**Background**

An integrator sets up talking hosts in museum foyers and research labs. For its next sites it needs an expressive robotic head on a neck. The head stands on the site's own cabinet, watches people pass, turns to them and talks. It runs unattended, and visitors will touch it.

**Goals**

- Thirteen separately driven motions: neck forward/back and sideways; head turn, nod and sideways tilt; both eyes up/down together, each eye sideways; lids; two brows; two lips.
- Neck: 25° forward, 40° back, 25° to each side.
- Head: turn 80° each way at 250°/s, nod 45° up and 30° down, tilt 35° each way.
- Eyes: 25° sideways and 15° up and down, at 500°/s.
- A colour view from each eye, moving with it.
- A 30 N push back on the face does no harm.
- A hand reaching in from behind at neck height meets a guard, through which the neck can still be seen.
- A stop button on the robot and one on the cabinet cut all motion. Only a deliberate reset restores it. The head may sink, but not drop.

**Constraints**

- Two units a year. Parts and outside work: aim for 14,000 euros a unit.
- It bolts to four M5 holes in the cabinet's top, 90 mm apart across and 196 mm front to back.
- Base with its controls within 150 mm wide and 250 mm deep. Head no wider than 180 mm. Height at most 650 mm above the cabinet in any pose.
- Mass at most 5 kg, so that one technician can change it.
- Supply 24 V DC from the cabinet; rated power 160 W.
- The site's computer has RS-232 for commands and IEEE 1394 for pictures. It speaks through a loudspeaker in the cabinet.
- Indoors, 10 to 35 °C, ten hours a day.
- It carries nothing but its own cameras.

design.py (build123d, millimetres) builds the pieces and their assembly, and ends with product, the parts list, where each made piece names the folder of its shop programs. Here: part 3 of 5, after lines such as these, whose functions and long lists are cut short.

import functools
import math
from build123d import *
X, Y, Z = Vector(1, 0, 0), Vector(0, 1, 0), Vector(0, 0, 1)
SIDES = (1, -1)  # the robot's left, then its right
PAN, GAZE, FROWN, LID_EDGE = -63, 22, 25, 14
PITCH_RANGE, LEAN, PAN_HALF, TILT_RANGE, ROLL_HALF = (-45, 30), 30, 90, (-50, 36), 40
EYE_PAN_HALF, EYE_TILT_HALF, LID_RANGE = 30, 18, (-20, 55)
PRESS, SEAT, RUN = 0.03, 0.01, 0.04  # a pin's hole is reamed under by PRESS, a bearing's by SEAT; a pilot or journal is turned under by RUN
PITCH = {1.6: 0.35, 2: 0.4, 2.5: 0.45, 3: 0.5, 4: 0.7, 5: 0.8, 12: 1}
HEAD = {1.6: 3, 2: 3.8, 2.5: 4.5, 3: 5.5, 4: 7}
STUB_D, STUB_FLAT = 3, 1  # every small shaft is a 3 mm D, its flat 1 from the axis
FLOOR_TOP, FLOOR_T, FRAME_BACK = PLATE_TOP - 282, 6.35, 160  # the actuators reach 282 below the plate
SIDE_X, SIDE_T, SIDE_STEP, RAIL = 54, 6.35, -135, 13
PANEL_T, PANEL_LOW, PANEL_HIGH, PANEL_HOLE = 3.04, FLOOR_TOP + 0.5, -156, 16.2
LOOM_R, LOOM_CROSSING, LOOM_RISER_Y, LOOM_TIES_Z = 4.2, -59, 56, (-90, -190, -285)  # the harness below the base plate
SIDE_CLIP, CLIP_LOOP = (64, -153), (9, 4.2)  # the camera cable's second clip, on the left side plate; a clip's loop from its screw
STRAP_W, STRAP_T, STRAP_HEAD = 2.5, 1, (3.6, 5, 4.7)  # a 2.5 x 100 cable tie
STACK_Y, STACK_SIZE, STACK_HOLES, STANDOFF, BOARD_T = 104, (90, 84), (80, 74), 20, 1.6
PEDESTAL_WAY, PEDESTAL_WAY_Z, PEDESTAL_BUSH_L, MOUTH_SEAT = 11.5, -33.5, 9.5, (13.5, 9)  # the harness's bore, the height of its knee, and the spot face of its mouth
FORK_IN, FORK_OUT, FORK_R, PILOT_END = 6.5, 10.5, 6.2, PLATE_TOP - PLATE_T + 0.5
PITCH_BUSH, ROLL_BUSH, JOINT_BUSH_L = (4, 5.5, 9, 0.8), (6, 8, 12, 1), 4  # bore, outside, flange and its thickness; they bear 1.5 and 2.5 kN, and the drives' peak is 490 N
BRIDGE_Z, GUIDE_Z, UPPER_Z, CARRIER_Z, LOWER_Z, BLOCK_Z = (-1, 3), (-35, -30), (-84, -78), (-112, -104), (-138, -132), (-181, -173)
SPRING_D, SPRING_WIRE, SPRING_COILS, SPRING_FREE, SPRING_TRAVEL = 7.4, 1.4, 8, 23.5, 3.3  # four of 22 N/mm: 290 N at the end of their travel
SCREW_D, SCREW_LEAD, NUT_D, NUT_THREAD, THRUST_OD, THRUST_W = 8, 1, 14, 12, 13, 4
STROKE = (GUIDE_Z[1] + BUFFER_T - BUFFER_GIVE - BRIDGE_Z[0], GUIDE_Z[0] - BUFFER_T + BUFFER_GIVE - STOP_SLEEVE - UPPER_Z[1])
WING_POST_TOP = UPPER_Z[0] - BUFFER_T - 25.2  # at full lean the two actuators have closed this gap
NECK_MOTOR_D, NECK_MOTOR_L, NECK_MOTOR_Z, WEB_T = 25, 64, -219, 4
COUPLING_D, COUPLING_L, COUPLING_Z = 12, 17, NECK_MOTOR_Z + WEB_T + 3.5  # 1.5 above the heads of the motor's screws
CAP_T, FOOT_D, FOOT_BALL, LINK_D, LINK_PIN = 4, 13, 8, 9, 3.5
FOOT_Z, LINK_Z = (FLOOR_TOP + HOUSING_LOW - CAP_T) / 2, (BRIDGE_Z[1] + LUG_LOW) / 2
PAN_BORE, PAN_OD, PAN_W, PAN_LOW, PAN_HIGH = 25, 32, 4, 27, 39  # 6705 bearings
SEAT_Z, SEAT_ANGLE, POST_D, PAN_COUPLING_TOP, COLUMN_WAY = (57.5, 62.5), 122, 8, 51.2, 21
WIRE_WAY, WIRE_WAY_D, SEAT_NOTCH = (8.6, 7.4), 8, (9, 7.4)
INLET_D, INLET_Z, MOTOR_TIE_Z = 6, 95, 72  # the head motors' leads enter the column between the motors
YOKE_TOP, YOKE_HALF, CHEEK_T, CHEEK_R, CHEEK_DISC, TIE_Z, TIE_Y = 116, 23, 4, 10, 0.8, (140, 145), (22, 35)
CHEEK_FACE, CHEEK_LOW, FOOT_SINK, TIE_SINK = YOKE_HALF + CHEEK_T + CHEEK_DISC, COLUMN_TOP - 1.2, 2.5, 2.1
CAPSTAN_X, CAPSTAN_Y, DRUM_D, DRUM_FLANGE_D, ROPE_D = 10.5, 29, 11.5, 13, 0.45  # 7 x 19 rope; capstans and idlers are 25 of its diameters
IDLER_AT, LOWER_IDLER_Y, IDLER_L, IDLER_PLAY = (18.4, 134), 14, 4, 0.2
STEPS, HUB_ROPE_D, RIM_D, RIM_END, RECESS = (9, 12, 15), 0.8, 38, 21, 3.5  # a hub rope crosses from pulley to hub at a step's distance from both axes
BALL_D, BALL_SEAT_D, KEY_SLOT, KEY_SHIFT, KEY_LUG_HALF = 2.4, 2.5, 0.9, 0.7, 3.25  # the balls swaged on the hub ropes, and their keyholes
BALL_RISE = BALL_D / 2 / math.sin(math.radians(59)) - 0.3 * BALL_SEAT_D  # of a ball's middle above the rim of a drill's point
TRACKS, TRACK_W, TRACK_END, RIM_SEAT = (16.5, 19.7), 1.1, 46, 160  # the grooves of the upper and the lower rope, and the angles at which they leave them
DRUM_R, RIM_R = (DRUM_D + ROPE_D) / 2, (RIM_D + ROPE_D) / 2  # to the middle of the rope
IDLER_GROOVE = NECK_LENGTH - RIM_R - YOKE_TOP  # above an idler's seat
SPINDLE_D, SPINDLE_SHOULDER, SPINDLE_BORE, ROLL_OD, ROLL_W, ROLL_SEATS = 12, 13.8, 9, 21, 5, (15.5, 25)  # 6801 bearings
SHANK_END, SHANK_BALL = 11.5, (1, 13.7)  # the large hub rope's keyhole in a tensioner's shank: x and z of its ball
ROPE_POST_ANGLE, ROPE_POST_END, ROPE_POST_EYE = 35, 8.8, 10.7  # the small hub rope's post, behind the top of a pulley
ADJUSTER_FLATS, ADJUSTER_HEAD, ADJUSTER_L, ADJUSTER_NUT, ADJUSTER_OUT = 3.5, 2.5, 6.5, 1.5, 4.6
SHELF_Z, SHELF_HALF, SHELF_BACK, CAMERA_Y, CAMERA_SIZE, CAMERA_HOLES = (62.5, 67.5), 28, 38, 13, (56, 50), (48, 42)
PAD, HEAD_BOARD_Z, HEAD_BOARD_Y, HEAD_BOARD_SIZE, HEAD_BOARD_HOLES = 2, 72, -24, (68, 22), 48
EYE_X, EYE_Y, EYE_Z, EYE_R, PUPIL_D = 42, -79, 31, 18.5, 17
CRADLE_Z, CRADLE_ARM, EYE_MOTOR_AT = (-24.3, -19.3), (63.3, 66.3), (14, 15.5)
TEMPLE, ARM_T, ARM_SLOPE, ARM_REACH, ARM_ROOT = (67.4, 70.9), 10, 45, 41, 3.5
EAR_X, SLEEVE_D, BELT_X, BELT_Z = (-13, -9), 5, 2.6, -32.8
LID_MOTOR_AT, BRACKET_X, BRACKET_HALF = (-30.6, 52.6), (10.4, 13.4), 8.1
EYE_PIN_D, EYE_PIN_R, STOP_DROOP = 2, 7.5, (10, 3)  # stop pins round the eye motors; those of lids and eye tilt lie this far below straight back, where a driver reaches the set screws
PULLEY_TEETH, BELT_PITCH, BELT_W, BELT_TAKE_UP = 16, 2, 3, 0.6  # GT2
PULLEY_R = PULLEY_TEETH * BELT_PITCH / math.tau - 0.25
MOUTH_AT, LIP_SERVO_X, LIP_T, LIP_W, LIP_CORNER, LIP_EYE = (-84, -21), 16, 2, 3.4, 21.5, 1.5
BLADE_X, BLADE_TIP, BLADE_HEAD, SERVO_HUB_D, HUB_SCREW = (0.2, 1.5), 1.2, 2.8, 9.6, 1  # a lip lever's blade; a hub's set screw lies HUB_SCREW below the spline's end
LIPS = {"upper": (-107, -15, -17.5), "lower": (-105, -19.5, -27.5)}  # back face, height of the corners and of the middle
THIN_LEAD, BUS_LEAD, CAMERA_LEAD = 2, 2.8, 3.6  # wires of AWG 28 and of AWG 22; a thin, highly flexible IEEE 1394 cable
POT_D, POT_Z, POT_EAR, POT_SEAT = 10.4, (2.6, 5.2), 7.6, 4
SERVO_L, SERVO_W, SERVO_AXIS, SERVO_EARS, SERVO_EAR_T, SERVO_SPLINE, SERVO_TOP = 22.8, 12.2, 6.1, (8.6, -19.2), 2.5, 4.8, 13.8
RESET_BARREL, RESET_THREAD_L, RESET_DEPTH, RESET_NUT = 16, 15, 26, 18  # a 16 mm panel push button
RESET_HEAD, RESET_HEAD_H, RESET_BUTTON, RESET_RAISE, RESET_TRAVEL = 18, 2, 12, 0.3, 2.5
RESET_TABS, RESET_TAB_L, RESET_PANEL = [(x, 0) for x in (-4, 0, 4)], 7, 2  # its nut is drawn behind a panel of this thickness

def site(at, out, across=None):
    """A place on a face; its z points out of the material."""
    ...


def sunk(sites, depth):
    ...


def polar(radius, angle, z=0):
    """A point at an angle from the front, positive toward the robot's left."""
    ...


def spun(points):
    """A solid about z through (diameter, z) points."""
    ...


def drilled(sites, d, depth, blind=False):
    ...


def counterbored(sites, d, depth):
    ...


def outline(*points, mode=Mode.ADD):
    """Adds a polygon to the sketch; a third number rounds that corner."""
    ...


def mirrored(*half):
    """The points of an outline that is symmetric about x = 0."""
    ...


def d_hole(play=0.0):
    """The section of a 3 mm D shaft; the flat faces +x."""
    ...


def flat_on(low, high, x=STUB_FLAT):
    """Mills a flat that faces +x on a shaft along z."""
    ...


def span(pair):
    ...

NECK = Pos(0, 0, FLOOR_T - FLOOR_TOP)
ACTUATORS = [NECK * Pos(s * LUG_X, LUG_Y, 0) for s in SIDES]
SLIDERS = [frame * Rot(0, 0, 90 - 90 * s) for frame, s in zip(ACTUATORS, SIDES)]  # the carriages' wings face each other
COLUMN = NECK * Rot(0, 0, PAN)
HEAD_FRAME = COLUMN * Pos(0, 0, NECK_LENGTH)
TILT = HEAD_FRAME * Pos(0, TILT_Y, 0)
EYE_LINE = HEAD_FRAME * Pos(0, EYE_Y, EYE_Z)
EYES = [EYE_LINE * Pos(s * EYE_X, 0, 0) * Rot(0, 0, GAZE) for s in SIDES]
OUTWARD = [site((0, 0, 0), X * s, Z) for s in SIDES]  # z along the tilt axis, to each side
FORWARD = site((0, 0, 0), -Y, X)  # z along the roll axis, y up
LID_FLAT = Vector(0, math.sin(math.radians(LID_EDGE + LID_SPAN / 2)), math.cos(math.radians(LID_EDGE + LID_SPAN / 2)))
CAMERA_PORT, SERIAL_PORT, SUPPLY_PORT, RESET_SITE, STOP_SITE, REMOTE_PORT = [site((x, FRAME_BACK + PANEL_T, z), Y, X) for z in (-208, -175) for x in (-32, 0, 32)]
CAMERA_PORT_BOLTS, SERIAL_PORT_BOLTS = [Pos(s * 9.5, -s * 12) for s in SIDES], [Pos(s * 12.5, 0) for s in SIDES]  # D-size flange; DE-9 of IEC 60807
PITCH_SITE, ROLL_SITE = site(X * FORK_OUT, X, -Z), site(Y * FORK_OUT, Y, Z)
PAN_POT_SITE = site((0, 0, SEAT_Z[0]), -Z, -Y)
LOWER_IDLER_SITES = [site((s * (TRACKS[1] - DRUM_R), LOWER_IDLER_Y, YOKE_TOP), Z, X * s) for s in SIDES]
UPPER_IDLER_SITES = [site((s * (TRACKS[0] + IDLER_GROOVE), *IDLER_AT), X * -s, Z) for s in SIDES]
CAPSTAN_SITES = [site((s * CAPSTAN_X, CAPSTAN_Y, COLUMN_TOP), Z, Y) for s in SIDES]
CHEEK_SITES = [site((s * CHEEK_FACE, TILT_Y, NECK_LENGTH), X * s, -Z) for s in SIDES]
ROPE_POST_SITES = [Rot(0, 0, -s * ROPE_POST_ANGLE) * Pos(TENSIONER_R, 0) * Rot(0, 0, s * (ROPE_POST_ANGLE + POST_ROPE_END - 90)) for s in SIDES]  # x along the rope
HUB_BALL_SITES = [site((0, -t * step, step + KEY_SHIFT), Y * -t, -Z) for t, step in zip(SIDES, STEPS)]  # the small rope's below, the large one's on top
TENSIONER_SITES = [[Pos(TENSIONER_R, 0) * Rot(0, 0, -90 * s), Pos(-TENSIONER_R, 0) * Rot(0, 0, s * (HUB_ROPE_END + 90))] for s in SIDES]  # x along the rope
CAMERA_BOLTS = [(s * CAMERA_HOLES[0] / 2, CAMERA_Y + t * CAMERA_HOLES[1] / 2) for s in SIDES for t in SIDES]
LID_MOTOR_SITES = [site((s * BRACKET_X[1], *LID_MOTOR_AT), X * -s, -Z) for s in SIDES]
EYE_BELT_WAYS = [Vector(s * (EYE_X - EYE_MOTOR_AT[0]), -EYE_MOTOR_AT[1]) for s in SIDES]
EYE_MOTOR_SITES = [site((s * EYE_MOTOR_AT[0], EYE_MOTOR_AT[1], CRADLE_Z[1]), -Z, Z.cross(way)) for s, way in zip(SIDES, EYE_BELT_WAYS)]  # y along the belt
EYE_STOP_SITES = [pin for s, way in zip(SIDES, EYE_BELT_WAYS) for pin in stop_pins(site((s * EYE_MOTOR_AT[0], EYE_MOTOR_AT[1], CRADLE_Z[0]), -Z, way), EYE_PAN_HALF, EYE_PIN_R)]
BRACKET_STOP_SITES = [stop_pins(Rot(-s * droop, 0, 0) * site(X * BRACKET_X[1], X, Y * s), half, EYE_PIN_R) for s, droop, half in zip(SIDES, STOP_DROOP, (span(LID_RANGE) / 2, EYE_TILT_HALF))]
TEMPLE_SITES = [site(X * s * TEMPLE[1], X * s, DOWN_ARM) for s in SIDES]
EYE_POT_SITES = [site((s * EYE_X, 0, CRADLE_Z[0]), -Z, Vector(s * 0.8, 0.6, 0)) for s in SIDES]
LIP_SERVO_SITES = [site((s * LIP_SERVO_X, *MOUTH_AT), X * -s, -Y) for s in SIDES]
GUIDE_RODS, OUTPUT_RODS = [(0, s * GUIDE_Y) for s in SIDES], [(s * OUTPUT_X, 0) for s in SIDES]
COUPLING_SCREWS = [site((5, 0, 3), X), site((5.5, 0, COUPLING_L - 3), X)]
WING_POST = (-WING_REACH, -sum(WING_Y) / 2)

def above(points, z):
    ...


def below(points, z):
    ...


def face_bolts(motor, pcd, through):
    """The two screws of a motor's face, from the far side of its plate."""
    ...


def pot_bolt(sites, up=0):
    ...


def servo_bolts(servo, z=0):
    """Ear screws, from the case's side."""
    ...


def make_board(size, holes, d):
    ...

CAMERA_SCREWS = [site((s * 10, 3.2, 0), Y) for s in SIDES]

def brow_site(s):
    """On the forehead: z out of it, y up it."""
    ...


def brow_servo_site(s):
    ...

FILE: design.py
def make_lip(s, lip):
    back, corner, middle = LIPS[lip]
    eyes = [(-LIP_CORNER, corner), (LIP_CORNER, corner)]
    with BuildPart() as strip:
        with BuildSketch(Plane.XZ.offset(-back)):
            SlotArc(Edge.make_three_point_arc(eyes[0], (0, middle), eyes[1]), LIP_W)
            with Locations(*eyes):
                Circle(0.875, mode=Mode.SUBTRACT)
            with Locations((s * sum(BLADE_X) / 2, middle)):
                Rectangle(LIP_EYE, LIP_EYE, mode=Mode.SUBTRACT)
        extrude(amount=LIP_T)
    return strip.part


def make_upper_lip():
    return make_lip(1, "upper")


def make_lower_lip():
    return make_lip(-1, "lower")


# ---------------------------------------------------------------- bought parts


def make_round(*points):
    with BuildPart() as part:
        add(spun(points))
    return part.part


def make_tube(bore, d, low, high):
    return make_round((bore, low), (d, low), (d, high), (bore, high))


def hex_socket(key, top, depth):
    extrude(Plane.XY.offset(top) * Face(Wire.make_polygon([polar(key / math.sqrt(3), a) for a in range(0, 360, 60)])), depth, dir=-Z, mode=Mode.SUBTRACT)


@functools.cache
def make_cap_screw(m, length):
    with BuildPart() as screw:
        add(spun([(0, -length), (0.76 * m, -length), (m, 0.12 * m - length), (m, 0), (HEAD[m], 0), (HEAD[m], 0.9 * m), (HEAD[m] - 0.16 * m, m), (0, m)]))
        hex_socket({1.6: 1.5, 2: 1.5, 2.5: 2, 3: 2.5, 4: 3}[m], m, 0.55 * m)
    return screw.part


@functools.cache
def make_flat_screw(m, length):
    with BuildPart() as screw:
        add(spun([(0, -length), (0.8 * m, -length), (m, 0.1 * m - length), (m, -0.62 * m), (2.24 * m, 0), (0, 0)]))
        hex_socket({2.5: 1.5, 3: 2, 4: 2.5}[m], 0, 0.44 * m)
    return screw.part


@functools.cache
def make_set_screw(m, length):
    with BuildPart() as screw:
        add(spun([(0, -length), (0.76 * m, -length), (m, 0.12 * m - length), (m, 0), (0, 0)]))
        hex_socket({1.6: 0.7, 2: 0.9, 2.5: 1.3, 3: 1.5}[m], 0, 0.52 * m)
    return screw.part


@functools.cache
def make_tapping_screw(d, length):
    with BuildPart() as screw:
        add(spun([(0, -length), (0.2 * d, -length), (d, 0.8 * d - length), (d, 0), (1.9 * d, 0), (1.9 * d, 0.48 * d), (1.25 * d, 0.83 * d), (0, 0.83 * d)]))
        with Locations(Pos(0, 0, 0.83 * d), Pos(0, 0, 0.83 * d) * Rot(0, 0, 90)):
            Box(d, 0.22 * d, 0.9 * d, mode=Mode.SUBTRACT)
    return screw.part


def make_shoulder_screw():
    """Its shoulder stands on z = 0."""
    with BuildPart() as screw:
        add(spun([(0, -4), (3, -4), (3, 0), (3.98, 0), (3.98, IDLER_L), (6, IDLER_L), (6, IDLER_L + 3), (0, IDLER_L + 3)]))
        hex_socket(2, IDLER_L + 3, 1.8)
    return screw.part


def make_rope_adjuster():
    """A hollow M2.5 screw, which draws its rope tight as it is unscrewed; the rope's barrel or ball sits in its head."""
    with BuildPart() as screw:
        with BuildSketch():
            RegularPolygon(ADJUSTER_FLATS / 2, 6, major_radius=False)
        extrude(amount=ADJUSTER_HEAD)
        add(spun([(0, -ADJUSTER_L), (2.5, -ADJUSTER_L), (2.5, 0), (0, 0)]))
        drilled(above([(0, 0)], ADJUSTER_HEAD), BALL_SEAT_D, 1 + BALL_RISE, blind=True)
        drilled(above([(0, 0)], ADJUSTER_HEAD), 1, ADJUSTER_HEAD + ADJUSTER_L)
    return screw.part


def make_rope_ball():
    with BuildPart() as ball:
        Sphere(BALL_D / 2)
        Cylinder(HUB_ROPE_D / 2, BALL_D, mode=Mode.SUBTRACT)
    return ball.part


def make_nut(m, flats, height):
    with BuildPart() as nut:
        with BuildSketch():
            RegularPolygon(flats / 2, 6, major_radius=False)
            Circle(m / 2, mode=Mode.SUBTRACT)
        extrude(amount=height)
    return nut.part


def make_lock_nut():
    """M3, with its nylon insert."""
    with BuildPart() as nut:
        add(make_nut(3, 5.5, 2.4))
        add(spun([(3, 2.4), (5.2, 2.4), (5.2, 3.4), (4.4, 4), (3, 4)]))
    return nut.part


def make_standoff():
    with BuildPart() as standoff:
        with BuildSketch():
            RegularPolygon(2.75, 6, major_radius=False)
        extrude(amount=STANDOFF)
        add(spun([(0, -6), (3, -6), (3, 0), (0, 0)]))
        counterbored(above([(0, 0)], STANDOFF), 3, 7)
    return standoff.part


def make_wire_bush(d, length):
    """A thin nylon liner with a flared mouth, its flange on z = 0."""
    return make_round((d - 0.6, -length), (d - RUN, -length), (d - RUN, 0), (d + 1.4, 0), (d + 1.4, 0.4), (d + 0.2, 0.4), (d - 0.36, 0.28), (d - 0.6, 0))


def make_joint_bush(bore, d, flange, t):
    """Wrapped steel lined with PTFE, with the bore that it has once pressed in; its flange seats on z = 0."""
    low, bore = t - JOINT_BUSH_L, bore + 0.02
    return make_round((bore, low), (d - 0.4, low), (d, low + 0.6), (d, 0), (flange, 0), (flange, t), (bore + t, t), (bore, t / 2))


def make_cable_tie(*corners):
    """Drawn tight round an outline, with its head on the +x side and its tail cut off."""
    with BuildSketch() as bundle:
        outline(*corners)
    with BuildPart() as tie:
        with BuildSketch():
            offset(bundle.sketch, STRAP_T)
            add(bundle.sketch, mode=Mode.SUBTRACT)
        extrude(amount=STRAP_W / 2, both=True)
        with Locations((max(corner[0] for corner in corners) + 0.2, 0, 0)):
            Box(*STRAP_HEAD, align=(Align.MIN, Align.CENTER, Align.CENTER))
    return tie.part


def make_motor_tie():
    """Round a head motor and the lead on its back."""
    r, w = 8, THIN_LEAD / 2
    slope = math.acos((r - w) / (r + w))
    return make_cable_tie(*mirrored((r, -r, r), (r, r * math.tan(math.pi / 4 - slope / 2), r), (0, r / math.cos(slope), w)))


def make_loom_tie():
    """Round the harness and a side plate's front rail."""
    r, half = LOOM_R, RAIL / 2
    side = [(-r - SIDE_T, half), (-r, half), (r, r * r / half, r)]
    return make_cable_tie(*side, *[(p[0], -p[1], *p[2:]) for p in side[::-1]])


def make_retaining_ring(bore, d):
    with BuildPart() as ring:
        add(make_tube(bore, d, 0, 1))
        with Locations((d / 2, 0, 0)):
            Box(d / 2, 1.5, 4, mode=Mode.SUBTRACT)
    return ring.part


def make_dowel(d, length):
    return make_round((0, 0), (0.8 * d, 0), (d, 0.1 * d), (d, length - 0.1 * d), (0.8 * d, length), (0, length))


@functools.cache
def make_inner_ring(bore, d, width, flange=0):
    low = flange - width if flange else 0
    return make_tube(bore, bore + 0.32 * (d - bore), low, low + width)


@functools.cache
def make_outer_ring(bore, d, width, flange=0):
    """With its balls and shields. A flanged one seats on z = 0, a plain one stands on it."""
    low = flange - width if flange else 0
    top, land, shield = low + width, d - 0.32 * (d - bore), bore + 0.32 * (d - bore) + 0.1
    rim = [(d, 0), (d + 1.3 * flange, 0), (d + 1.3 * flange, top)] if flange else [(d, top)]
    return make_round((shield, low + 0.3), (land, low + 0.3), (land, low), (d, low), *rim, (land, top), (land, top - 0.3), (shield, top - 0.3))


def make_motor(d, length, gearhead, boss, pcd, m):
    """Gearhead, motor and encoder in one case, below its face."""
    with BuildPart() as motor:
        seams = [p for z in (6 - length, -gearhead) if z for p in ((d, z - 0.3), (d - 0.5, z - 0.3), (d - 0.5, z), (d, z))]
        add(spun([(0, -length), (d - 1, -length), (d, 0.5 - length), *seams, (d, 0), (boss, 0), (boss, 1.5), (STUB_D + 0.06, 1.5), (STUB_D + 0.06, -6), (0, -6)]))
        counterbored(face_bolts(Location(), pcd, 0), m, 5)
    return motor.part


@functools.cache
def make_motor_shaft(length):
    with BuildPart() as shaft:
        add(spun([(0, -5.9), (STUB_D, -5.9), (STUB_D, length - 0.3), (STUB_D - 0.6, length), (0, length)]))
        flat_on(2.5, length)
    return shaft.part


def make_encoder_plug():
    with BuildPart() as plug:
        with BuildSketch():
            RectangleRounded(5, 10, 0.8)
        extrude(amount=-12)
    return plug.part


def make_ball_screw():
    end, thread, foot, top = COUPLING_Z + COUPLING_L - 7, BLOCK_Z[0] - 8, BLOCK_Z[1], GUIDE_Z[1] - 3
    with BuildPart() as screw:
        add(spun([(0, end), (4, end), (4, thread), (5, thread), (5, foot), (6.8, foot), (SCREW_D, foot + 1), (SCREW_D, top - 4), (5.5, top - 3), (5.5, top), (4, top), (4, top + 3.7), (3.4, top + 4), (0, top + 4)]))
        flat_on(end, end + 9, 1.5)
    return screw.part


def make_ball_nut():
    seat, top = CARRIER_Z[1], UPPER_Z[0] - SPRING_TRAVEL
    return make_round((SCREW_D, seat - 7), (NUT_THREAD, seat - 7), (NUT_THREAD, seat), (NUT_D, seat), (NUT_D, top), (SCREW_D, top))

def make_coupling():
    """A bellows coupling that stands on its 3 mm end."""
    d = COUPLING_D
    folds = [p for z in (6, 8, 10) for p in ((d, z), (d - 2, z), (d - 2, z + 1), (d, z + 1))]
    with BuildPart() as coupling:
        add(spun([(STUB_D, 0), (d, 0), *folds, (d, COUPLING_L), (4, COUPLING_L), (4, 9), (STUB_D, 9)]))
        counterbored([site((d / 2, 0, s.position.Z), X) for s in COUPLING_SCREWS], 3, d / 2)
    return coupling.part


def make_link_yoke():
    """Half of a small universal joint; the cross lies at the origin, its pin along x."""
    half = LINK_Z - BRIDGE_Z[1]
    with BuildPart() as yoke:
        add(spun([(0, -half), (LINK_D, -half), (LINK_D, 2), (0, 2)]))
        with BuildSketch(Plane.YZ):
            outline(*mirrored((5, -half), (5, -5.6), (1.9, -4.8), (1.9, 1.9, 1.9)))
        extrude(amount=5, both=True, mode=Mode.INTERSECT)
        Box(5.8, 10, 10, mode=Mode.SUBTRACT)
        drilled([site(X * 5, X)], 2.04, 10)
        counterbored(below([(0, 0)], -half), 3, half)
    return yoke.part


def make_link_cross():
    with BuildPart() as cross:
        with Locations(Rot(90, 0, 0), Rot(0, 90, 0)):
            Cylinder(1.6, 5.7)
            Cylinder(1, 8.4)
    return cross.part


def make_foot_socket():
    low = FLOOR_TOP - FOOT_Z
    with BuildPart() as socket:
        add(spun([(0, low), (FOOT_D, low), (FOOT_D, 0.5), (FOOT_D - 3, 2.2), (0, 2.2)]))
        Sphere(FOOT_BALL / 2 + 0.03, mode=Mode.SUBTRACT)
        counterbored(below([(0, 0)], low), 4, 7)
    return socket.part


def make_foot_stud():
    top = FOOT_Z - FLOOR_TOP
    with BuildPart() as stud:
        add(spun([(0, 0), (4.5, 0), (4.5, 4.5), (10, 6), (10, top), (0, top)]))
        Sphere(FOOT_BALL / 2)
        counterbored(above([(0, 0)], top), 4, 6)
    return stud.part


def make_gauge():
    low, top = LOWER_Z
    return make_round((0, low), (4, low), (4, top), (6.5, top), (6.5, top + 14), (2.06, top + 14), (2.06, top + 2), (0, top + 2))


def make_gauge_plunger():
    return make_tube(0, 2, LOWER_Z[1] + 6, CARRIER_Z[0] + 4)


def waist(d, ends, play=0.0):
    """The outline of a rotor whose middle runs in a groove of its case."""
    (low, top), third = ends, span(ends) / 3 - play
    return [(0, low), (d, low), (d, low + third), (d + 1.6, low + third), (d + 1.6, top - third), (d, top - third), (d, top), (0, top)]


def make_pot():
    """A hollow-shaft potentiometer on one foot."""
    with BuildPart() as pot:
        with BuildSketch(Plane.XY.offset(POT_Z[0])):
            Circle(POT_D / 2)
        extrude(amount=span(POT_Z))
        with BuildSketch(Plane.XY.offset(POT_Z[0])):
            outline((4, -2.1), (POT_EAR, -2.1), (POT_EAR, 2.1), (4, 2.1))
        extrude(amount=POT_SEAT - POT_Z[0])
        add(spun(waist(5.1, POT_Z, 0.05)), mode=Mode.SUBTRACT)
        add(Pos(POT_EAR, 0, 0) * Solid.make_cylinder(2.1, POT_SEAT))
        drilled(pot_bolt([Location()], POT_SEAT), 2.2, POT_SEAT)
    return pot.part


def make_pot_rotor():
    with BuildPart() as rotor:
        add(spun(waist(5, POT_Z)))
        extrude(d_hole(), POT_Z[1], dir=Z, mode=Mode.SUBTRACT)
    return rotor.part


def make_sensor_plug():
    """A blue five-way plug on a pin header; the header starts on a potentiometer's rim, along +x."""
    z = sum(POT_Z) / 2
    with BuildPart() as plug:
        with Locations((26, 0, z - 1)):
            Box(8, 13, 6)
        with Locations((27.5, 0, z + 2)):
            Box(1, 11, 1, mode=Mode.SUBTRACT)
        with Locations((24, 0, z)):
            Box(4, 11, 1.56, mode=Mode.SUBTRACT)
    return plug.part


def make_sensor_header():
    z = sum(POT_Z) / 2
    with BuildPart() as header:
        with BuildSketch(Plane.XY.offset(z - 0.8)):
            outline((4, -2.2), (9, -2.2), (13, -5.5), (26, -5.5), (26, 5.5), (13, 5.5), (9, 2.2), (4, 2.2))
            Circle(POT_D / 2, mode=Mode.SUBTRACT)
        extrude(amount=1.6)
        with Locations(*[(18, k * 2.2, z) for k in range(-2, 3)]):
            Box(8, 1, 2.8)
    return header.part


def make_belt_pulley(bore):
    """GT2; the belt runs about z = 0 and the hub is on top."""
    with BuildPart() as pulley:
        add(spun([(bore, -2.3), (13, -2.3), (13, -1.8), (2 * PULLEY_R, -1.8), (2 * PULLEY_R, 1.8), (13, 1.8), (13, 2.3), (9, 2.3), (9, 5.8), (bore, 5.8)]))
        with PolarLocations(PULLEY_R - 0.15, PULLEY_TEETH):
            Cylinder(0.58, 3.6, mode=Mode.SUBTRACT)
        counterbored([site((4.5, 0, 4), X)], 2, 4.5)
    return pulley.part


def make_belt(length):
    """Round pulleys at x = 0 and x = length, without its teeth"""
    with BuildPart() as belt:
        with BuildSketch():
            with Locations((length / 2, 0)):
                SlotCenterToCenter(length, 2 * PULLEY_R + 1.3)
                SlotCenterToCenter(length, 2 * PULLEY_R, mode=Mode.SUBTRACT)
        extrude(amount=BELT_W / 2, both=True)
    return belt.part


def make_servo():
    mid = SERVO_AXIS - SERVO_L / 2
    with BuildPart() as case:
        with BuildSketch(Plane.XY.offset(-15.9)):
            with Locations((mid, 0)):
                RectangleRounded(SERVO_L, SERVO_W, 0.6)
        extrude(amount=22.7)
        with BuildSketch():
            with Locations((mid, 0)):
                RectangleRounded(32.3, SERVO_W, 1)
        extrude(amount=SERVO_EAR_T)
        with BuildSketch(Plane.XY.offset(6.8)):
            Circle(5.8)
            with Locations((-6.6, 0)):
                Circle(2.8)
        extrude(amount=4)
        drilled(servo_bolts(Location()), 2.3, SERVO_EAR_T)
        counterbored(above([(0, 0)], 10.8), SERVO_SPLINE + 0.06, 6)
    return case.part


def make_servo_output():
    return make_tube(0, SERVO_SPLINE, 4.9, SERVO_TOP)


def make_camera_head():
    """A sensor board with an M12 lens that looks along -y."""
    with BuildPart() as camera:
        with BuildSketch(Plane.XZ.offset(-3.2)):
            RectangleRounded(25, 13, 3)
        extrude(amount=1.2)
        add(FORWARD * spun([(0, -2), (14, -2), (14, 7), (12, 7), (12, 10), (15.2, 10), (15.2, 15.6), (11, 15.6), (6, 14.4), (0, 14.8)]))
        drilled(CAMERA_SCREWS, 2.4, 1.2)
    return camera.part


def make_camera_board():
    """It has two IEEE 1394 ports, so that the second board is chained to the first."""
    holes = [(x, y - CAMERA_Y) for x, y in CAMERA_BOLTS]
    with BuildPart() as board:
        add(make_board(CAMERA_SIZE, holes, 2.3))
        for x, y, w, l, h in ((0, 18, 13, 13, 6), (-8, -4, 14, 14, 1.5), (12, -8, 9, 9, 1.2), (24, 0, 5, 16, 2.5), (-24, 0, 5, 16, 2.5), (14.5, 18, 13, 13, 6), (-14, 17, 6, 6, 5), (12, 5, 7, 4, 3)):
            with Locations((x, y, BOARD_T + h / 2)):
                Box(w, l, h)
    return board.part


def make_round_socket():
    """GX16, from behind a panel whose face is z = 0."""
    back = -PANEL_T
    return make_round((0, back - 7.5), (16, back - 7.5), (16, back - 2.5), (19, back - 2.5), (19, back), (16, back), (16, back + 11.5), (13, back + 11.5), (13, back + 1), (0, back + 1))


def make_camera_socket():
    """An IEEE 1394 feed-through with a D-size flange, on a panel whose face is z = 0."""
    with BuildPart() as socket:
        with BuildSketch():
            RectangleRounded(26, 31, 3.5)
        extrude(amount=2)
        add(spun([(0, -27), (23.6, -27), (23.6, 0), (0, 0)]))
        with Locations((0, 0, 2), (0, 0, -27)):
            Box(11, 5.4, 16, mode=Mode.SUBTRACT)
        drilled(sunk(CAMERA_PORT_BOLTS, -2), 3.2, 2)
    return socket.part


def make_serial_socket():
    """DE-9, on a panel whose face is z = 0."""
    with BuildPart() as socket:
        with BuildSketch():
            RectangleRounded(30.8, 12.5, 1)
        extrude(amount=0.8)
        with BuildSketch():
            outline(*mirrored((7.4, -3.95, 2.4), (8.8, 3.95, 2.4)))
        extrude(amount=6.8)
        with BuildSketch():
            RectangleRounded(19.3, 10.8, 2.5)
        extrude(amount=-8)
        drilled(sunk(SERIAL_PORT_BOLTS, -0.8), 3.1, 0.8)
    return socket.part


def make_jack_screw():
    with BuildPart() as screw:
        with BuildSketch():
            RegularPolygon(2.4, 6, major_radius=False)
        extrude(amount=5.8)
        add(spun([(0, -5), (3, -5), (3, 0), (0, 0)]))
        counterbored(above([(0, 0)], 5.8), 3, 4)
    return screw.part


def make_stop_button():
    return make_round((0, -28), (15, -28), (15, -9.5), (16, -9.5), (16, 0), (20, 0), (20, 5), (13, 5), (13, 13), (30, 13), (30, 20), (26, 25), (16, 27), (0, 27))


def make_reset_body():
    with BuildPart() as body:
        with Locations((0, 0, RESET_HEAD_H / 2)):
            Cylinder(RESET_HEAD / 2, RESET_HEAD_H)
        chamfer(body.edges().sort_by(Axis.Z)[-1], 0.8)
        with Locations((0, 0, -RESET_THREAD_L / 2)):
            Cylinder(RESET_BARREL / 2, RESET_THREAD_L)
        with Locations((0, 0, -RESET_DEPTH / 2)):
            Cylinder(RESET_BARREL / 2 - 1, RESET_DEPTH)  # plastic switch block
        with Locations(*[(x, y, -RESET_DEPTH - RESET_TAB_L / 2) for x, y in RESET_TABS]):
            Box(0.5, 2.8, RESET_TAB_L)
        with Locations(*[Location((x, y, -RESET_DEPTH - RESET_TAB_L + 2), (0, 90, 0)) for x, y in RESET_TABS]):
            Cylinder(0.6, 1, mode=Mode.SUBTRACT)
        with Locations((0, 0, RESET_HEAD_H - 2.6 - RESET_TRAVEL)):
            Cylinder(RESET_BUTTON / 2 + 0.1, 9, align=(Align.CENTER, Align.CENTER, Align.MIN), mode=Mode.SUBTRACT)
    return body.part


def make_reset_button():
    with BuildPart() as button:
        with Locations((0, 0, RESET_HEAD_H - 2.5)):
            Cylinder(RESET_BUTTON / 2, 2.5 + RESET_RAISE, align=(Align.CENTER, Align.CENTER, Align.MIN))
        fillet(button.edges().sort_by(Axis.Z)[-1], 0.25)
    return button.part


def make_reset_nut():
    with BuildPart() as nut:
        with BuildSketch(Plane.XY.offset(-RESET_PANEL)):
            RegularPolygon(RESET_NUT / 2, 6, major_radius=False)
            Circle(RESET_BARREL / 2 + 0.04, mode=Mode.SUBTRACT)
        extrude(amount=-3)
    return nut.part


def make_cable_clip():
    with BuildPart() as clip:
        with BuildSketch(Plane.XZ):
            with Locations(CLIP_LOOP):
                Circle(4.2)
            outline((-4, 0), (9, 0), (9, 2), (-4, 2))
            with Locations(CLIP_LOOP):
                Circle(3.1, mode=Mode.SUBTRACT)
        extrude(amount=4, both=True)
        drilled(above([(0, 0)], 2), 3.3, 2)
    return clip.part


# ---------------------------------------------------------------- assembly

PLACES, BODIES = {}, {"base": []}


def put(name, piece, body, places):
    """The copies of a piece. body: one for all, or several that share the copies evenly, in order."""
    PLACES[name], bodies = places, [body] if isinstance(body, str) else body
    for k in range(len(places)):
        BODIES.setdefault(bodies[k * len(bodies) // len(places)], []).append(f"{name}-{k + 1}")
    return [place * piece for place in places]


def both(name):
    return [f"left {name}", f"right {name}"]


def on(frames, sites):
    return [f * s for f in (frames if isinstance(frames, list) else [frames]) for s in sites]


def toward(frame, start, end, out):
    return frame * site(start, out, Vector(end) - Vector(start))


F683, F684, B686, B6705, B6801, THRUST = (3, 7, 3, 0.8), (4, 9, 4, 1), (6, 13, 5), (PAN_BORE, PAN_OD, PAN_W), (SPINDLE_D, ROLL_OD, ROLL_W), (5, THRUST_OD, THRUST_W)
SPINDLES = [a * Rot(0, 0, -90) for a in ACTUATORS]
PULLEYS, HUB = on(TILT, OUTWARD), TILT * FORWARD
STACK = [NECK * Pos(0, STACK_Y, FLOOR_TOP + STANDOFF + k * (STANDOFF + BOARD_T)) for k in range(4)]
NECK_MOTORS = on(ACTUATORS, [Pos(0, 0, NECK_MOTOR_Z)])
PAN_MOTOR = COLUMN * site((0, 0, SEAT_Z[1]), -Z, X)
HEAD_MOTORS, EYE_MOTORS, LID_MOTORS = on(COLUMN, CAPSTAN_SITES), on(EYE_LINE, EYE_MOTOR_SITES), on(HEAD_FRAME, LID_MOTOR_SITES)
CAPSTANS = on(COLUMN, [Pos(s * CAPSTAN_X, CAPSTAN_Y, 0) for s in SIDES])
IDLERS, IDLER_BODIES = on(COLUMN, UPPER_IDLER_SITES + LOWER_IDLER_SITES), both("upper idler") + both("lower idler")
TENSIONERS = [pulley * t for pulley, sites in zip(PULLEYS, TENSIONER_SITES) for t in sites]
ROPE_POSTS = [pulley * post for pulley, post in zip(PULLEYS, ROPE_POST_SITES)]
ADJUSTERS = [holder * site((ADJUSTER_OUT, 0, z), X, Y) for k in (0, 1) for holder, z in ((TENSIONERS[2 * k], TRACKS[1]), (ROPE_POSTS[k], ROPE_POST_EYE))]
ROPE_BALLS = [*[HUB * ball * Rot(90, 0, 0) for ball in HUB_BALL_SITES],
              *[ball for k in (1, 3) for ball in (ADJUSTERS[k] * Pos(0, 0, ADJUSTER_HEAD - 1), TENSIONERS[k] * site((SHANK_BALL[0], 0, SHANK_BALL[1]), X))]]
TRUNNIONS = ["Trunnion", "Sensor trunnion"]
COUPLINGS, PAN_COUPLING = on(SPINDLES, [Pos(0, 0, COUPLING_Z)]), COLUMN * site((0, 0, PAN_COUPLING_TOP), -Z, Y)
BUFFERS = on(ACTUATORS, above(OUTPUT_RODS, GUIDE_Z[1]) + below(OUTPUT_RODS, GUIDE_Z[0])) + on(SLIDERS, above([WING_POST], WING_POST_TOP))
PITCH_PIN, ROLL_PIN = NECK * site((0, 0, 0), X, -Y), NECK * site((0, 0, 0), Y, Z)  # their flats face the front and the top
PITCH_BUSHES, ROLL_BUSHES = [on(NECK, [site(axis * s * FORK_IN, axis * -s, Z) for s in SIDES]) for axis in (X, Y)]
SCREW_SEATS = on(ACTUATORS, [site((0, 0, BLOCK_Z[1] - THRUST_W), Z), site((0, 0, BLOCK_Z[0] - 2 + THRUST_W), -Z)])
CHEEK_SEATS = on(TILT, [site(X * s * YOKE_HALF, X * -s) for s in SIDES])
CAPSTAN_SEATS = on(CAPSTANS, [Pos(0, 0, TIE_Z[1])])
TEMPLE_SEATS = on(EYE_LINE, [site(X * s * TEMPLE[0], X * -s) for s in SIDES])
EYE_SEATS = on(EYES, [site((0, 0, CRADLE_Z[1]), Z), site((0, 0, CRADLE_Z[0]), -Z)])
TEMPLE_PINS = on(EYE_LINE, OUTWARD)
POTS = [NECK * PITCH_SITE, NECK * ROLL_SITE, COLUMN * PAN_POT_SITE, COLUMN * CHEEK_SITES[1], *on(EYE_LINE, TEMPLE_SITES + EYE_POT_SITES)]
POT_BODIES = ["base", "collar", "column", "column", "head", "head", "cradle", "cradle"]
ROTORS = [*on([PITCH_PIN, ROLL_PIN], [Pos(0, 0, FORK_OUT)]), COLUMN * site((0, 0, SEAT_Z[0]), -Z, Y), PULLEYS[1] * Pos(0, 0, CHEEK_FACE), *on(TEMPLE_PINS, [Pos(0, 0, TEMPLE[1])]), *on(EYES, [site((0, 0, CRADLE_Z[0]), -Z, X)])]
ROTOR_BODIES = ["cross", "cross", "collar", "block", "lids", "cradle", *both("eye")]
PLUGS = on(EYE_LINE, [site(X * s * TEMPLE[1], X * s, Y + Z * rise) for s, rise in zip(SIDES, (0, 0.3))])
MOTOR_PULLEYS = [*on(EYE_LINE, [site((s * EYE_MOTOR_AT[0], EYE_MOTOR_AT[1], BELT_Z), Z, way) * Rot(0, 0, GAZE) for s, way in zip(SIDES, EYE_BELT_WAYS)]),
                 *on(HEAD_FRAME, [site((s * BELT_X, *LID_MOTOR_AT), X * s, Y) * Rot(0, 0, turn - s * droop) for s, droop, turn in zip(SIDES, STOP_DROOP, (-sum(LID_RANGE) / 2, 0))])]
BELT_PULLEYS = [*on(EYES, [site((0, 0, BELT_Z), -Z, X)]), EYE_LINE * site(X * BELT_X, X, LID_FLAT), *MOTOR_PULLEYS]
EYE_SHAFTS = [site(motor.position, Plane(motor).z_dir, Plane(pulley).x_dir) for motor, pulley in zip(EYE_MOTORS + LID_MOTORS, MOTOR_PULLEYS)]
BRACKETS = on(HEAD_FRAME * Pos(0, *LID_MOTOR_AT), [Location(), Rot(0, 0, 180)])
EYE_STOPS = on(EYE_LINE, sunk(EYE_STOP_SITES, -5.5)) + [b * pin for b, pins in zip(BRACKETS, BRACKET_STOP_SITES) for pin in pins]
LIDS = on(EYE_LINE, [Pos(s * EYE_X, 0, 0) for s in SIDES])
PULLEY_BODIES = [*both("eye"), "lids", *both("eye motor"), "lid motor", "eye tilt motor"]
TILT_PULLEY = EYE_LINE * site(X * -BELT_X, -X, -Y)
BROW_SERVOS, BROWS = on(HEAD_FRAME, [brow_servo_site(s) for s in SIDES]), [HEAD_FRAME * brow_site(s) * Rot(0, 0, s * FROWN) for s in SIDES]
LIP_SERVOS, MOUTH = on(HEAD_FRAME, LIP_SERVO_SITES), HEAD_FRAME * Pos(0, *MOUTH_AT)
CAMERA_BOARDS = on(HEAD_FRAME, [Pos(0, CAMERA_Y, SHELF_Z[1] + PAD), Pos(0, CAMERA_Y, SHELF_Z[0] - PAD) * Rot(0, 180, 0)])
HEAD_BOARD = HEAD_FRAME * Pos(0, HEAD_BOARD_Y, HEAD_BOARD_Z)
EYE_BELT, LID_BELT = math.dist((EYE_X, 0), EYE_MOTOR_AT), math.dist((EYE_Y, EYE_Z), LID_MOTOR_AT)
FRAME, OUTPUT, CARRIER, SCREW = both("actuator"), both("output"), both("nut carrier"), both("screw")


# ---------------------------------------------------------------- materials and bought units

ALU, STAINLESS, BRASS = "aluminium 6061-T6", "stainless steel 303", "brass C360"
BRONZED, BLACKED, FACE = "#6b5f66 anodised", "black anodised", "#7d7068 paint"
MADE = [
    (ALU, BLACKED, ["Floor plate", "Side plate", "Front cover", "Side cover", "Rear panel", "Tail cap", "Motor housing", "Bearing block", "Head frame", "Shelf", "Motor bracket", "Cradle", "Cradle ear", "Eye motor plate"]),
    (ALU, "#7b7b80 anodised", ["Left eye arm", "Right eye arm"]),
    (ALU, BRONZED, ["Base plate", "Guide plate", "Nut carrier", "Lower carriage", "Upper carriage", "Rod bridge", "Pedestal", "Neck fork", "Collar", "Column", "Yoke base", "Left cheek", "Right cheek",
                    "Capstan bridge", "Input pulley", "Hub"]),
    (ALU, "aluminium", ["Pan spacer", "Motor seat", "Centre block", "Roll spacer"]),
    (STAINLESS, "stainless steel", ["Guide rod", "Output rod", "Roll pin", "Pan post", "Capstan", *TRUNNIONS, "Temple pin", "Cradle pin", "Lid shaft"]),
    ("stainless steel 420", "stainless steel", ["Eye axle", "Pitch pin"]),
    ("aluminium 7075-T6", BLACKED, ["Upper lip lever", "Lower lip lever"]),
    (BRASS, "brass", ["Idler", "Tensioner", "Rope post", "Brow shaft"]),
    ("titanium grade 2", "titanium", ["Cross"]),
    ("phosphor bronze", "bronze", ["Tilt sleeve"]),
    ("spring steel", "steel", ["Series spring"]),
    ("acrylic", "#20261e plastic", ["Guard side", "Guard back"]),
    ("FR4", "green plastic", ["Driver board", "Carrier board", "Head board"]),
    ("PA12", FACE, ["Mask"]),
    ("PA12", "black plastic", ["Mouth bracket"]),
    ("resin", "#d8d4c0 plastic", ["Eyeball"]),
    ("PA12", "#a9a7a4 paint", ["Left lid", "Right lid"]),
    ("resin", "#453a33 paint", ["Brow"]),
    ("rubber CR", "#6a5d55 rubber", ["Upper lip", "Lower lip"]),
]
# Screws in metal are set with medium thread locker.
STANDARD = {
    "ISO4762 M1.6x6": ["Lid motor screw", "Eye motor screw"],
    "ISO4762 M2x5": ["Camera board screw", "Head board screw", "Motor plate screw"], "ISO4762 M2x6": ["Head motor screw", "Tie screw"],
    "ISO4762 M2x8": ["Neck motor screw", "Pan motor screw", "Bracket screw", "Potentiometer screw"], "ISO4762 M2x10": ["Ear screw"],
    "ISO4762 M2.5x6": ["Cheek screw"], "ISO4762 M2.5x8": ["Tail cap screw", "Guide rod screw", "Seat screw", "Hub screw", "Mask screw"],
    "ISO4762 M2.5x10": ["Carriage screw", "Collar screw"], "ISO4762 M2.5x12": ["Housing screw", "Shelf screw"], "ISO4762 M2.5x16": ["Mouth bracket screw"],
    "ISO4762 M3x5": ["Camera socket screw"], "ISO4762 M3x6": ["Clip screw", "Stack screw", "Cover screw"], "ISO4762 M3x8": ["Panel screw", "Yoke screw", "Arm screw"],
    "ISO4762 M3x12": ["Base plate screw"], "ISO4762 M3x16": ["Guard screw"],
    "ISO4762 M4x10": ["Tail screw"], "ISO4762 M4x16": ["Pedestal screw"],
    "ISO10642 M2.5x5": ["Rope post screw"], "ISO10642 M2.5x8": ["Guide plate screw", "Bridge screw"],
    "ISO10642 M3x8": ["Link screw", "Lug screw"], "ISO10642 M3x12": ["Floor screw"], "ISO10642 M4x12": ["Foot screw"],
    "ISO4026 M2x3": ["Pulley set screw", "Spline set screw"], "ISO4026 M2x8": ["Long set screw"], "ISO4026 M3x5": ["Capstan set screw"],
    "ISO4026 M1.6x3": ["Cradle set screw"], "ISO4026 M2.5x6": ["Spacer set screw"], "ISO4026 M3x4": ["Coupling set screw"], "ISO4026 M3x8": ["Pin set screw"],
    "TAPPING 2.2x6.5": ["Camera screw"], "TAPPING 2.2x9.5": ["Servo screw", "Lid screw"], "TAPPING 2.9x9.5": ["Chin screw"],
    "ISO10511 M3": ["Guard nut"], "ISO7089 M3": ["Guard washer"],
    "ISO2338 2x8": ["Eye stop pin", "Cheek dowel", "Tie dowel", "Arm dowel"], "ISO2338 2.5x8": ["Yoke dowel"], "ISO2338 3x6": ["Roll stop pin"], "ISO2338 3x10": ["Pan stop pin"],
    "BEARING 686": ["Pulley bearing outer ring", "Pulley bearing inner ring"], "BEARING 6801": ["Roll bearing outer ring", "Roll bearing inner ring"],
}


def xyz(v):
    return [round(c, 4) + 0.0 for c in v]


def point(frame, at=(0, 0, 0)):
    return xyz((frame * Pos(at)).position)


def way(frame, along=Z):
    return xyz((frame * Pos(along)).position - frame.position)


def threads(sites, d, depth, male=False, pitch=None):
    return [{"male": male, "d": d, "pitch": pitch or PITCH[d], "from": point(s), "to": point(s, Z * -depth)} for s in sites]


def unit(name, material, finish, parts, **more):
    """The parts of one bought unit: {piece: grams, or (grams, threads)}."""
    sizes = {piece: v if isinstance(v, tuple) else (v, None) for piece, v in parts.items()}
    return {piece: {"bought": name, "material": material, "finish": finish, "grams": g, **({"threads": t} if t else {}), **more} for piece, (g, t) in sizes.items()}


def gear_motor(name, piece, grams, pcd, m, plug=None):
    case = unit(name, "steel", "black paint", {piece: (grams - 1, threads(face_bolts(Location(), pcd, 0), m, 5))})
    return {**case, **unit(name, "steel", "steel", {f"{piece} shaft": 1}), **unit(name, "PA6", "white plastic", plug or {})}


def ball_bearing(name, piece, grams):
    return unit(name, "bearing steel 100Cr6", "steel", {f"{piece} outer ring": 0.7 * grams, f"{piece} inner ring": 0.3 * grams})


def pieces():
    pulley_thread, coupling_threads = threads([site((4.5, 0, 4), X)], 2, 3), threads([site((COUPLING_D / 2, 0, s.position.Z), X) for s in COUPLING_SCREWS], 3, 4.5)
    socket_thread = threads(above([(0, 0)], 11.5 - PANEL_T), 16, 11.5, male=True, pitch=1)
    return {
        **{n: {"folder": n.lower().replace(" ", "_"), "material": material, "finish": finish} for material, finish, names in MADE for n in names},
        **{n: {"bought": size} for size, names in STANDARD.items() for n in names},
        **gear_motor("brushed DC motor 25 mm 24 V 20 W, 28 mNm, with encoder", "Neck motor", 135, 14.8, 2),
        **gear_motor("brushed DC gear motor 16 mm 24 V 4.5 W, planetary 157:1, with encoder", "Pan motor", 64, 12, 2),
        **gear_motor("brushed DC gear motor 16 mm 24 V 4.5 W, planetary 128:1, with encoder", "Head motor", 62, 12, 2, {"Encoder plug": 0.7}),
        **gear_motor("brushed DC gear motor 13 mm 24 V 1.5 W, planetary 67:1, with encoder", "Eye motor", 28, 10, 1.6),
        **unit("micro servo 5 V, 0.18 N m stall, metal gears", "ABS", "black plastic", {"Servo": 12.5, "Servo output": 0.5}),
        **unit("ball screw 8 x 1 with M12 x 1 nut, ends machined", "steel", "steel",
               {"Ball screw": (58, threads(above([(0, 0)], BLOCK_Z[0] - 2), 5, 6, male=True)), "Ball nut": (20, threads(above([(0, 0)], CARRIER_Z[1]), NUT_THREAD, 7, male=True))}),
        **unit("self-locking bearing nut M5, 7 across flats", "steel", "steel", {"Lock nut": (0.6, threads(above([(0, 0)], 3), 5, 3))}),
        **unit("bellows coupling 12 x 17, bores 3 and 4", "aluminium", "aluminium", {"Coupling": (4, coupling_threads)}),
        **unit("bellows coupling 12 x 17, stainless, 0.5 N m, bores 3 and 4", "stainless steel", "stainless steel", {"Pan coupling": (9, coupling_threads)}),
        **unit("miniature universal joint 9 mm, 45 degrees, M3 ends", "steel", "steel", {"Link yoke": (2.2, threads(below([(0, 0)], BRIDGE_Z[1] - LINK_Z), 3, 4.5)), "Link cross": 0.7}),
        **unit("axial ball joint 8 mm, 15 degrees, M4 ends", "steel", "steel",
               {"Foot socket": (12, threads(below([(0, 0)], FLOOR_TOP - FOOT_Z), 4, 7)), "Foot stud": (6, threads(above([(0, 0)], FOOT_Z - FLOOR_TOP), 4, 6))}),
        **ball_bearing("angular contact ball bearing 719/5, 5 x 13 x 4, 25 degrees", "Screw bearing", 2.4),
        **{k: v for n in ("Top", "Tilt") for k, v in ball_bearing("flanged ball bearing F684ZZ 4 x 9 x 4", f"{n} bearing", 1.1).items()},
        **{k: v for n in ("Capstan", "Temple", "Eye") for k, v in ball_bearing("flanged ball bearing F683ZZ 3 x 7 x 3", f"{n} bearing", 0.5).items()},
        **ball_bearing("thin section ball bearing 6705ZZ 25 x 32 x 4", "Pan bearing", 7),
        **unit("wrapped PTFE bush 4 x 5.5 x 5", "bronze", "bronze", {"Rod bush": 0.4}),
        **unit("flanged composite bush 4 x 5.5 x 4, flange 9", "mild steel strip with sintered bronze and PTFE lining", "tin-plated steel", {"Pitch bush": 0.55}),
        **unit("flanged composite bush 6 x 8 x 4, flange 12", "mild steel strip with sintered bronze and PTFE lining", "tin-plated steel", {"Roll bush": 1.13}),
        **unit("spiral retaining ring for a 25 mm shaft", "spring steel", "blackened steel", {"Pan retaining ring": 1}, flexible=True),
        **unit("spiral retaining ring for a 12 mm shaft", "spring steel", "blackened steel", {"Roll retaining ring": 0.5}, flexible=True),
        **unit("shoulder screw 4 x 4, M3", "stainless steel", "stainless steel", {"Idler screw": (1.2, threads([Location()], 3, 4, male=True))}),
        **unit("wire rope adjuster M2.5 x 6.5, bored 1, with lock nut", "brass", "brass",
               {"Rope adjuster": (0.35, threads([Location()], 2.5, ADJUSTER_L, male=True)), "Adjuster nut": (0.07, threads(above([(0, 0)], ADJUSTER_NUT), 2.5, ADJUSTER_NUT))}),
        **unit("ball fitting 2.4 mm, swaged on 0.8 mm wire rope, 390 N", "stainless steel", "stainless steel", {"Rope ball": 0.05}),
        **unit("slotted spring pin ISO 8752 1.5 x 8, heavy duty, 1.58 kN", "spring steel", "blackened steel", {"Carriage pin": 0.1}),
        **unit("aluminium round spacer M4 x 25, plain, outside 7", "aluminium", "aluminium", {"Stop sleeve": 1.7}),
        **unit("hardened dowel pin ISO 8734 4 x 24", "bearing steel 100Cr6", "steel", {"Roll finger": 2.4}),
        **unit("polyurethane buffer ring 4.4 x 7.5 x 4.5, 90 Shore A", "rubber", "black rubber", {"Rod buffer": 0.1}),
        **unit("linear potentiometer 5k, 8 mm stroke, M4 mount", "aluminium", "black paint",
               {"Linear potentiometer": (3, threads(above([(0, 0)], LOWER_Z[1]), 4, span(LOWER_Z), male=True)), "Potentiometer plunger": 0.4}),
        **unit("hollow-shaft potentiometer 10k, 3 mm D", "PBT", "black plastic", {"Potentiometer": 0.6, "Potentiometer rotor": 0.1, "Sensor header": 0.6}),
        **unit("ring potentiometer 10k, 12 mm bore", "PBT", "black plastic", {"Ring potentiometer": 1.5, "Ring potentiometer rotor": 0.4}),
        **unit("keyed plug, 5 way", "PA6", "#2f8fb5 plastic", {"Sensor plug": 0.6}),
        **unit("timing pulley GT2 16 teeth, 3 mm bore", "aluminium", "aluminium", {"Belt pulley": (1.6, pulley_thread)}),
        **unit("timing pulley GT2 16 teeth, 5 mm bore", "aluminium", "aluminium", {"Eye tilt pulley": (1.3, pulley_thread)}),
        **unit(f"timing belt GT2 {2 * round(EYE_BELT) + PULLEY_TEETH * BELT_PITCH} x {BELT_W}", "rubber", "black rubber", {"Eye belt": 0.4}),
        **unit(f"timing belt GT2 {2 * round(LID_BELT) + PULLEY_TEETH * BELT_PITCH} x {BELT_W}", "rubber", "black rubber", {"Lid belt": 0.6}),
        **unit("remote camera head, colour CCD 640 x 480, M12 lens", "aluminium", "black plastic", {"Camera head": 9}),
        **unit("IEEE 1394 camera board, two ports, 12 V 2 W", "FR4", "#1d3a26 plastic", {"Camera board": 22}),
        **unit("panel socket GX16, 2 pins, 7 A", "zinc", "nickel", {"Supply socket": (12, socket_thread)}),
        **unit("panel socket GX16, 4 pins, 5 A", "zinc", "nickel", {"Remote stop socket": (12, socket_thread)}),
        **unit("panel push button 16 mm, momentary, flush, 3 A", "stainless steel 304", "stainless steel", {"Reset switch": (13.7, threads([Location()], RESET_BARREL, RESET_THREAD_L, male=True, pitch=1)), "Reset button": 2.3}),
        **unit("panel push button 16 mm, momentary, flush, 3 A", "nickel brass", "nickel", {"Reset nut": (2.4, threads(above([(0, 0)], -RESET_PANEL), RESET_BARREL, 3, pitch=1))}),
        **unit("IEEE 1394 panel feed-through socket, 6 pins, D size", "zinc", "nickel", {"Camera socket": 22}),
        **unit("D-sub panel socket DE-9, solder cups", "steel", "nickel", {"Serial socket": 6}),
        **unit("D-sub jack screw M3 x 5", "brass", "nickel", {"Jack screw": (0.8, threads([Location()], 3, 5, male=True))}),
        **unit("emergency stop button 16 mm, 30 mm head, twist release, 1 NC, 24 V 5 A", "PA6", "red plastic", {"Stop button": (16, threads([Location()], 16, 9.5, male=True, pitch=1))}),
        **unit("panel nut M16 x 1", "brass", "nickel", {"Panel nut": (1.4, threads(above([(0, 0)], 2), 16, 2, pitch=1))}),
        **unit("hexagon standoff M3 x 20, male and female", "aluminium", "aluminium", {"Standoff": (1.4, threads([Location()], 3, 6, male=True) + threads(above([(0, 0)], STANDOFF), 3, 7))}),
        **{k: v for n, d in (("Lead", 4.5), ("Pedestal", PEDESTAL_WAY), ("Fork", WIRE_WAY_D), ("Column", COLUMN_WAY), ("Inlet", INLET_D), ("Spindle", SPINDLE_BORE))
           for k, v in unit(f"nylon cable bush {d} mm", "PA6", "black plastic", {f"{n} bush": 0.2}).items()},
        **unit("nylon cable clip 6 mm", "PA6", "black plastic", {"Cable clip": 0.6}),
        **unit("cable tie 2.5 x 100, nylon, 80 N", "pa66", "natural white nylon", {"Motor tie": 0.3, "Loom tie": 0.3}, flexible=True),
    }


# ---------------------------------------------------------------- joins and axes


def copies(name, *numbers):
    return [f"{name}-{n}" for n in numbers or range(1, len(PLACES[name]) + 1)]


def seated(inner, outer, how="press"):
    """Joins the inner copies to the outer ones, which share them evenly, in order."""
    inner, outer = [copies(c) if isinstance(c, str) else c for c in (inner, outer)]
    return [[c, outer[k * len(outer) // len(inner)], how] for k, c in enumerate(inner)]

def joins():
    trunnions = [f"{n}-1" for n in TRUNNIONS]
    rings = {
        "Screw bearing": ("Bearing block", "Ball screw"), "Top bearing": ("Guide plate", "Ball screw"),
        "Pan bearing": ("Collar", "Column"), "Capstan bearing": ("Capstan bridge", "Capstan"), "Tilt bearing": (["Left cheek-1", "Right cheek-1"], trunnions),
        "Pulley bearing": ("Input pulley", trunnions), "Roll bearing": ("Hub", "Centre block"), "Temple bearing": (["Left eye arm-1", "Right eye arm-1"], ["Temple pin-1", "Cradle pin-1"]),
        "Eye bearing": ("Cradle", "Eye axle"),
    }
    bushed = [f"{n}-{k}" for k in (1, 2) for n in ("Guide plate", "Nut carrier", "Lower carriage")]
    return [
        *[j for n, (housing, shaft) in rings.items() for j in seated(f"{n} outer ring", housing) + seated(f"{n} inner ring", shaft)],
        *seated("Guard side", "Guard back", "glue"), *seated("Rod bush", bushed), *seated("Pan post", "Neck fork"), *seated("Carriage pin", "Upper carriage"), *seated("Stop sleeve", "Upper carriage", "glue"),
        *seated("Pan stop pin", "Collar"), *seated("Roll finger", "Centre block"), *seated("Roll stop pin", "Hub"), *seated("Tensioner", "Input pulley"),
        *seated(copies("Rod buffer")[:8], "Guide plate", "glue"), *seated(copies("Rod buffer")[8:], "Lower carriage", "glue"), *seated("Cheek dowel", "Yoke base"), *seated("Arm dowel", "Head frame"),
        *seated("Eye stop pin", ["Cradle-1", "Cradle-1", *copies("Motor bracket")], "glue"),
        *seated("Yoke dowel", "Column"), *seated("Pan retaining ring", "Column", "snap"), *seated("Roll retaining ring", "Centre block", "snap"),
        *seated(trunnions, "Centre block"), *seated("Tie dowel", "Capstan bridge"), *seated("Pitch bush", "Pedestal"), *seated("Roll bush", "Neck fork"),
        *seated("Ring potentiometer", "Head frame", "glue"), *seated("Ring potentiometer rotor", "Centre block", "glue"),  # a dab of silicone, which peels for service
        *seated("Tilt sleeve", "Cradle ear"),
        *seated(["Left lid-1", "Right lid-1"], "Lid shaft", "clamp"), *seated("Eye axle", "Eyeball", "glue"),
        *seated("Potentiometer plunger", "Nut carrier", "glue"),
        *seated("Lead bush", "Tail cap", "glue"), *seated("Fork bush", "Neck fork", "glue"), *seated("Column bush", "Column", "glue"), *seated("Spindle bush", "Centre block", "glue"),
        *seated("Pedestal bush", "Pedestal", "glue"), *seated("Inlet bush", "Column", "glue"), *seated("Motor tie", "Head motor", "tie"), *seated("Loom tie", ["Side plate-2"], "tie"),
        *seated("Sensor plug", "Sensor header"),  # held by its contacts' friction, and pulled off by hand
        *seated("Brow", "Brow shaft", "glue"), *seated(["Upper lip-1", "Lower lip-1"], "Mask", "glue"),
    ]


def joint(name, on, moves, frame, axis, limits=None, kind="hinge"):
    return {"name": name, "type": kind, "on": on, "moves": moves, "at": point(frame), "axis": way(frame, axis), **({"range": list(limits)} if limits else {})}


def joints():
    listed = [
        # The neck has each range with the other axis upright. Leaning two ways at once it meets an actuator's buffer sooner.
        # With the neck more than 15 back, the controller keeps the pan within 70, as a lowered face can touch the guard beyond that.
        joint("neck pitch", "base", "cross", NECK, X, PITCH_RANGE),
        joint("neck roll", "cross", "collar", NECK, Y, (-LEAN, LEAN)),
        joint("pan", "collar", "column", NECK * Pos(0, 0, PAN_HIGH), Z, (-PAN_HALF - PAN, PAN_HALF - PAN)),
        joint("tilt", "column", "block", TILT, X, TILT_RANGE),
        joint("roll", "block", "head", TILT, Y, (-ROLL_HALF, ROLL_HALF)),
        joint("eye tilt", "head", "cradle", EYE_LINE, X, (-EYE_TILT_HALF, EYE_TILT_HALF)),
        joint("lids", "head", "lids", EYE_LINE, X, LID_RANGE),
        joint("upper lip", "head", "upper lip", MOUTH, X, (-7, 10)),
        joint("lower lip", "head", "lower lip", MOUTH, X, (-12, 12)),
        joint("lid motor", "head", "lid motor", LID_MOTORS[0], -Z),
        joint("eye tilt motor", "head", "eye tilt motor", LID_MOTORS[1], Z),
        joint("reset", "base", "reset button", NECK * RESET_SITE * Pos(0, 0, RESET_HEAD_H), -Z, (0, RESET_TRAVEL), "slide"),
    ]
    for k, (s, n) in enumerate(zip(SIDES, ("left", "right"))):
        listed += [
            joint(f"{n} foot", "base", f"{n} actuator", ACTUATORS[k] * Pos(0, 0, FOOT_Z), Z, (-3, 3), "ball"),  # the ball allows 15, but the neck takes it no further
            joint(f"{n} link", f"{n} output", f"{n} link cross", ACTUATORS[k] * Pos(0, 0, LINK_Z), X, PITCH_RANGE),
            joint(f"{n} stroke", f"{n} actuator", f"{n} output", ACTUATORS[k] * Pos(0, 0, GUIDE_Z[0]), Z, STROKE, "slide"),
            joint(f"{n} spring", f"{n} output", f"{n} nut carrier", ACTUATORS[k] * Pos(0, 0, CARRIER_Z[0]), Z, (-SPRING_TRAVEL, SPRING_TRAVEL), "slide"),
            joint(f"{n} screw", f"{n} actuator", f"{n} screw", ACTUATORS[k] * Pos(0, 0, BLOCK_Z[0]), Z),
            joint(f"{n} pulley", "block", f"{n} pulley", TILT * Pos(s * STEPS[2], 0, 0), X),
            joint(f"{n} capstan", "column", f"{n} capstan", CAPSTANS[k] * Pos(0, 0, TIE_Z[0]), Z),
            joint(f"{n} upper idler", "column", f"{n} upper idler", IDLERS[k] * Pos(0, 0, IDLER_GROOVE), Z * -s),
            joint(f"{n} lower idler", "column", f"{n} lower idler", IDLERS[k + 2] * Pos(0, 0, IDLER_GROOVE), Z),
            joint(f"{n} eye", "cradle", f"{n} eye", EYES[k] * Pos(0, 0, CRADLE_Z[1]), Z, (-EYE_PAN_HALF - GAZE, EYE_PAN_HALF - GAZE)),
            joint(f"{n} eye motor", "cradle", f"{n} eye motor", EYE_MOTORS[k], -Z),
            joint(f"{n} brow", "head", f"{n} brow", BROWS[k], Z, sorted((-48 * s, 2 * s))),
        ]
    return listed


def stops():
    # The eye stops sit on the motors' pulleys and hold the eyes and lids through the 1:1 belts.
    ranges = {j["name"]: j.get("range") for j in joints()}
    meet = {
        "pan": [("Column-1", "Pan stop pin-1")] * 2, "tilt": [("Centre block-1", "Capstan bridge-1")] * 2, "roll": [(pin, "Roll finger-1") for pin in copies("Roll stop pin", 2, 1)],
        **{name: [(f"Long set screw-{k}", pin) for pin in copies("Eye stop pin", *pins)] for k, (name, pins) in enumerate(zip([*both("eye"), "lids", "eye tilt"], ((1, 2), (3, 4), (6, 5), (7, 8))), 1)},
        **{name: [(f"Rod bridge-{k}", f"Rod buffer-{4 * k - 3}"), (f"Stop sleeve-{2 * k}", f"Rod buffer-{4 * k}")] for k, name in enumerate(both("stroke"), 1)},
        "neck pitch": [("Rod bridge-1", "Rod buffer-1"), ("Stop sleeve-2", "Rod buffer-4")], "neck roll": [("Upper carriage-2", "Rod buffer-9"), ("Upper carriage-1", "Rod buffer-10")],
    }
    return [{"joint": name, "at": at, "between": list(pair)} for name, pairs in meet.items() for at, pair in zip(ranges[name], pairs)]


def couples():
    listed = [
        {"follows": "lid motor", "drive": "lids", "between": copies("Belt pulley", 6, 3), "belt": "Lid belt-1"},
        {"follows": "eye tilt motor", "drive": "eye tilt", "between": ["Belt pulley-7", "Eye tilt pulley-1"], "belt": "Lid belt-2"},
    ]
    for k, (s, n) in enumerate(zip(SIDES, ("left", "right")), 1):
        listed += [
            {"follows": f"{n} screw", "drive": f"{n} stroke", "ratio": -360 / SCREW_LEAD, "between": [f"Ball screw-{k}", f"Ball nut-{k}"], "unit": True},
            {"follows": f"{n} pulley", "drive": "roll", "ratio": s, "cable": True},
            {"follows": f"{n} capstan", "drive": f"{n} pulley", "ratio": round(-s * RIM_R / DRUM_R, 3), "cable": True},
            {"follows": f"{n} upper idler", "drive": f"{n} capstan", "ratio": s, "cable": True},
            {"follows": f"{n} lower idler", "drive": f"{n} capstan", "ratio": -1, "cable": True},
            {"follows": f"{n} eye motor", "drive": f"{n} eye", "between": copies("Belt pulley", k + 3, k), "belt": f"Eye belt-{k}"},
        ]
    return listed
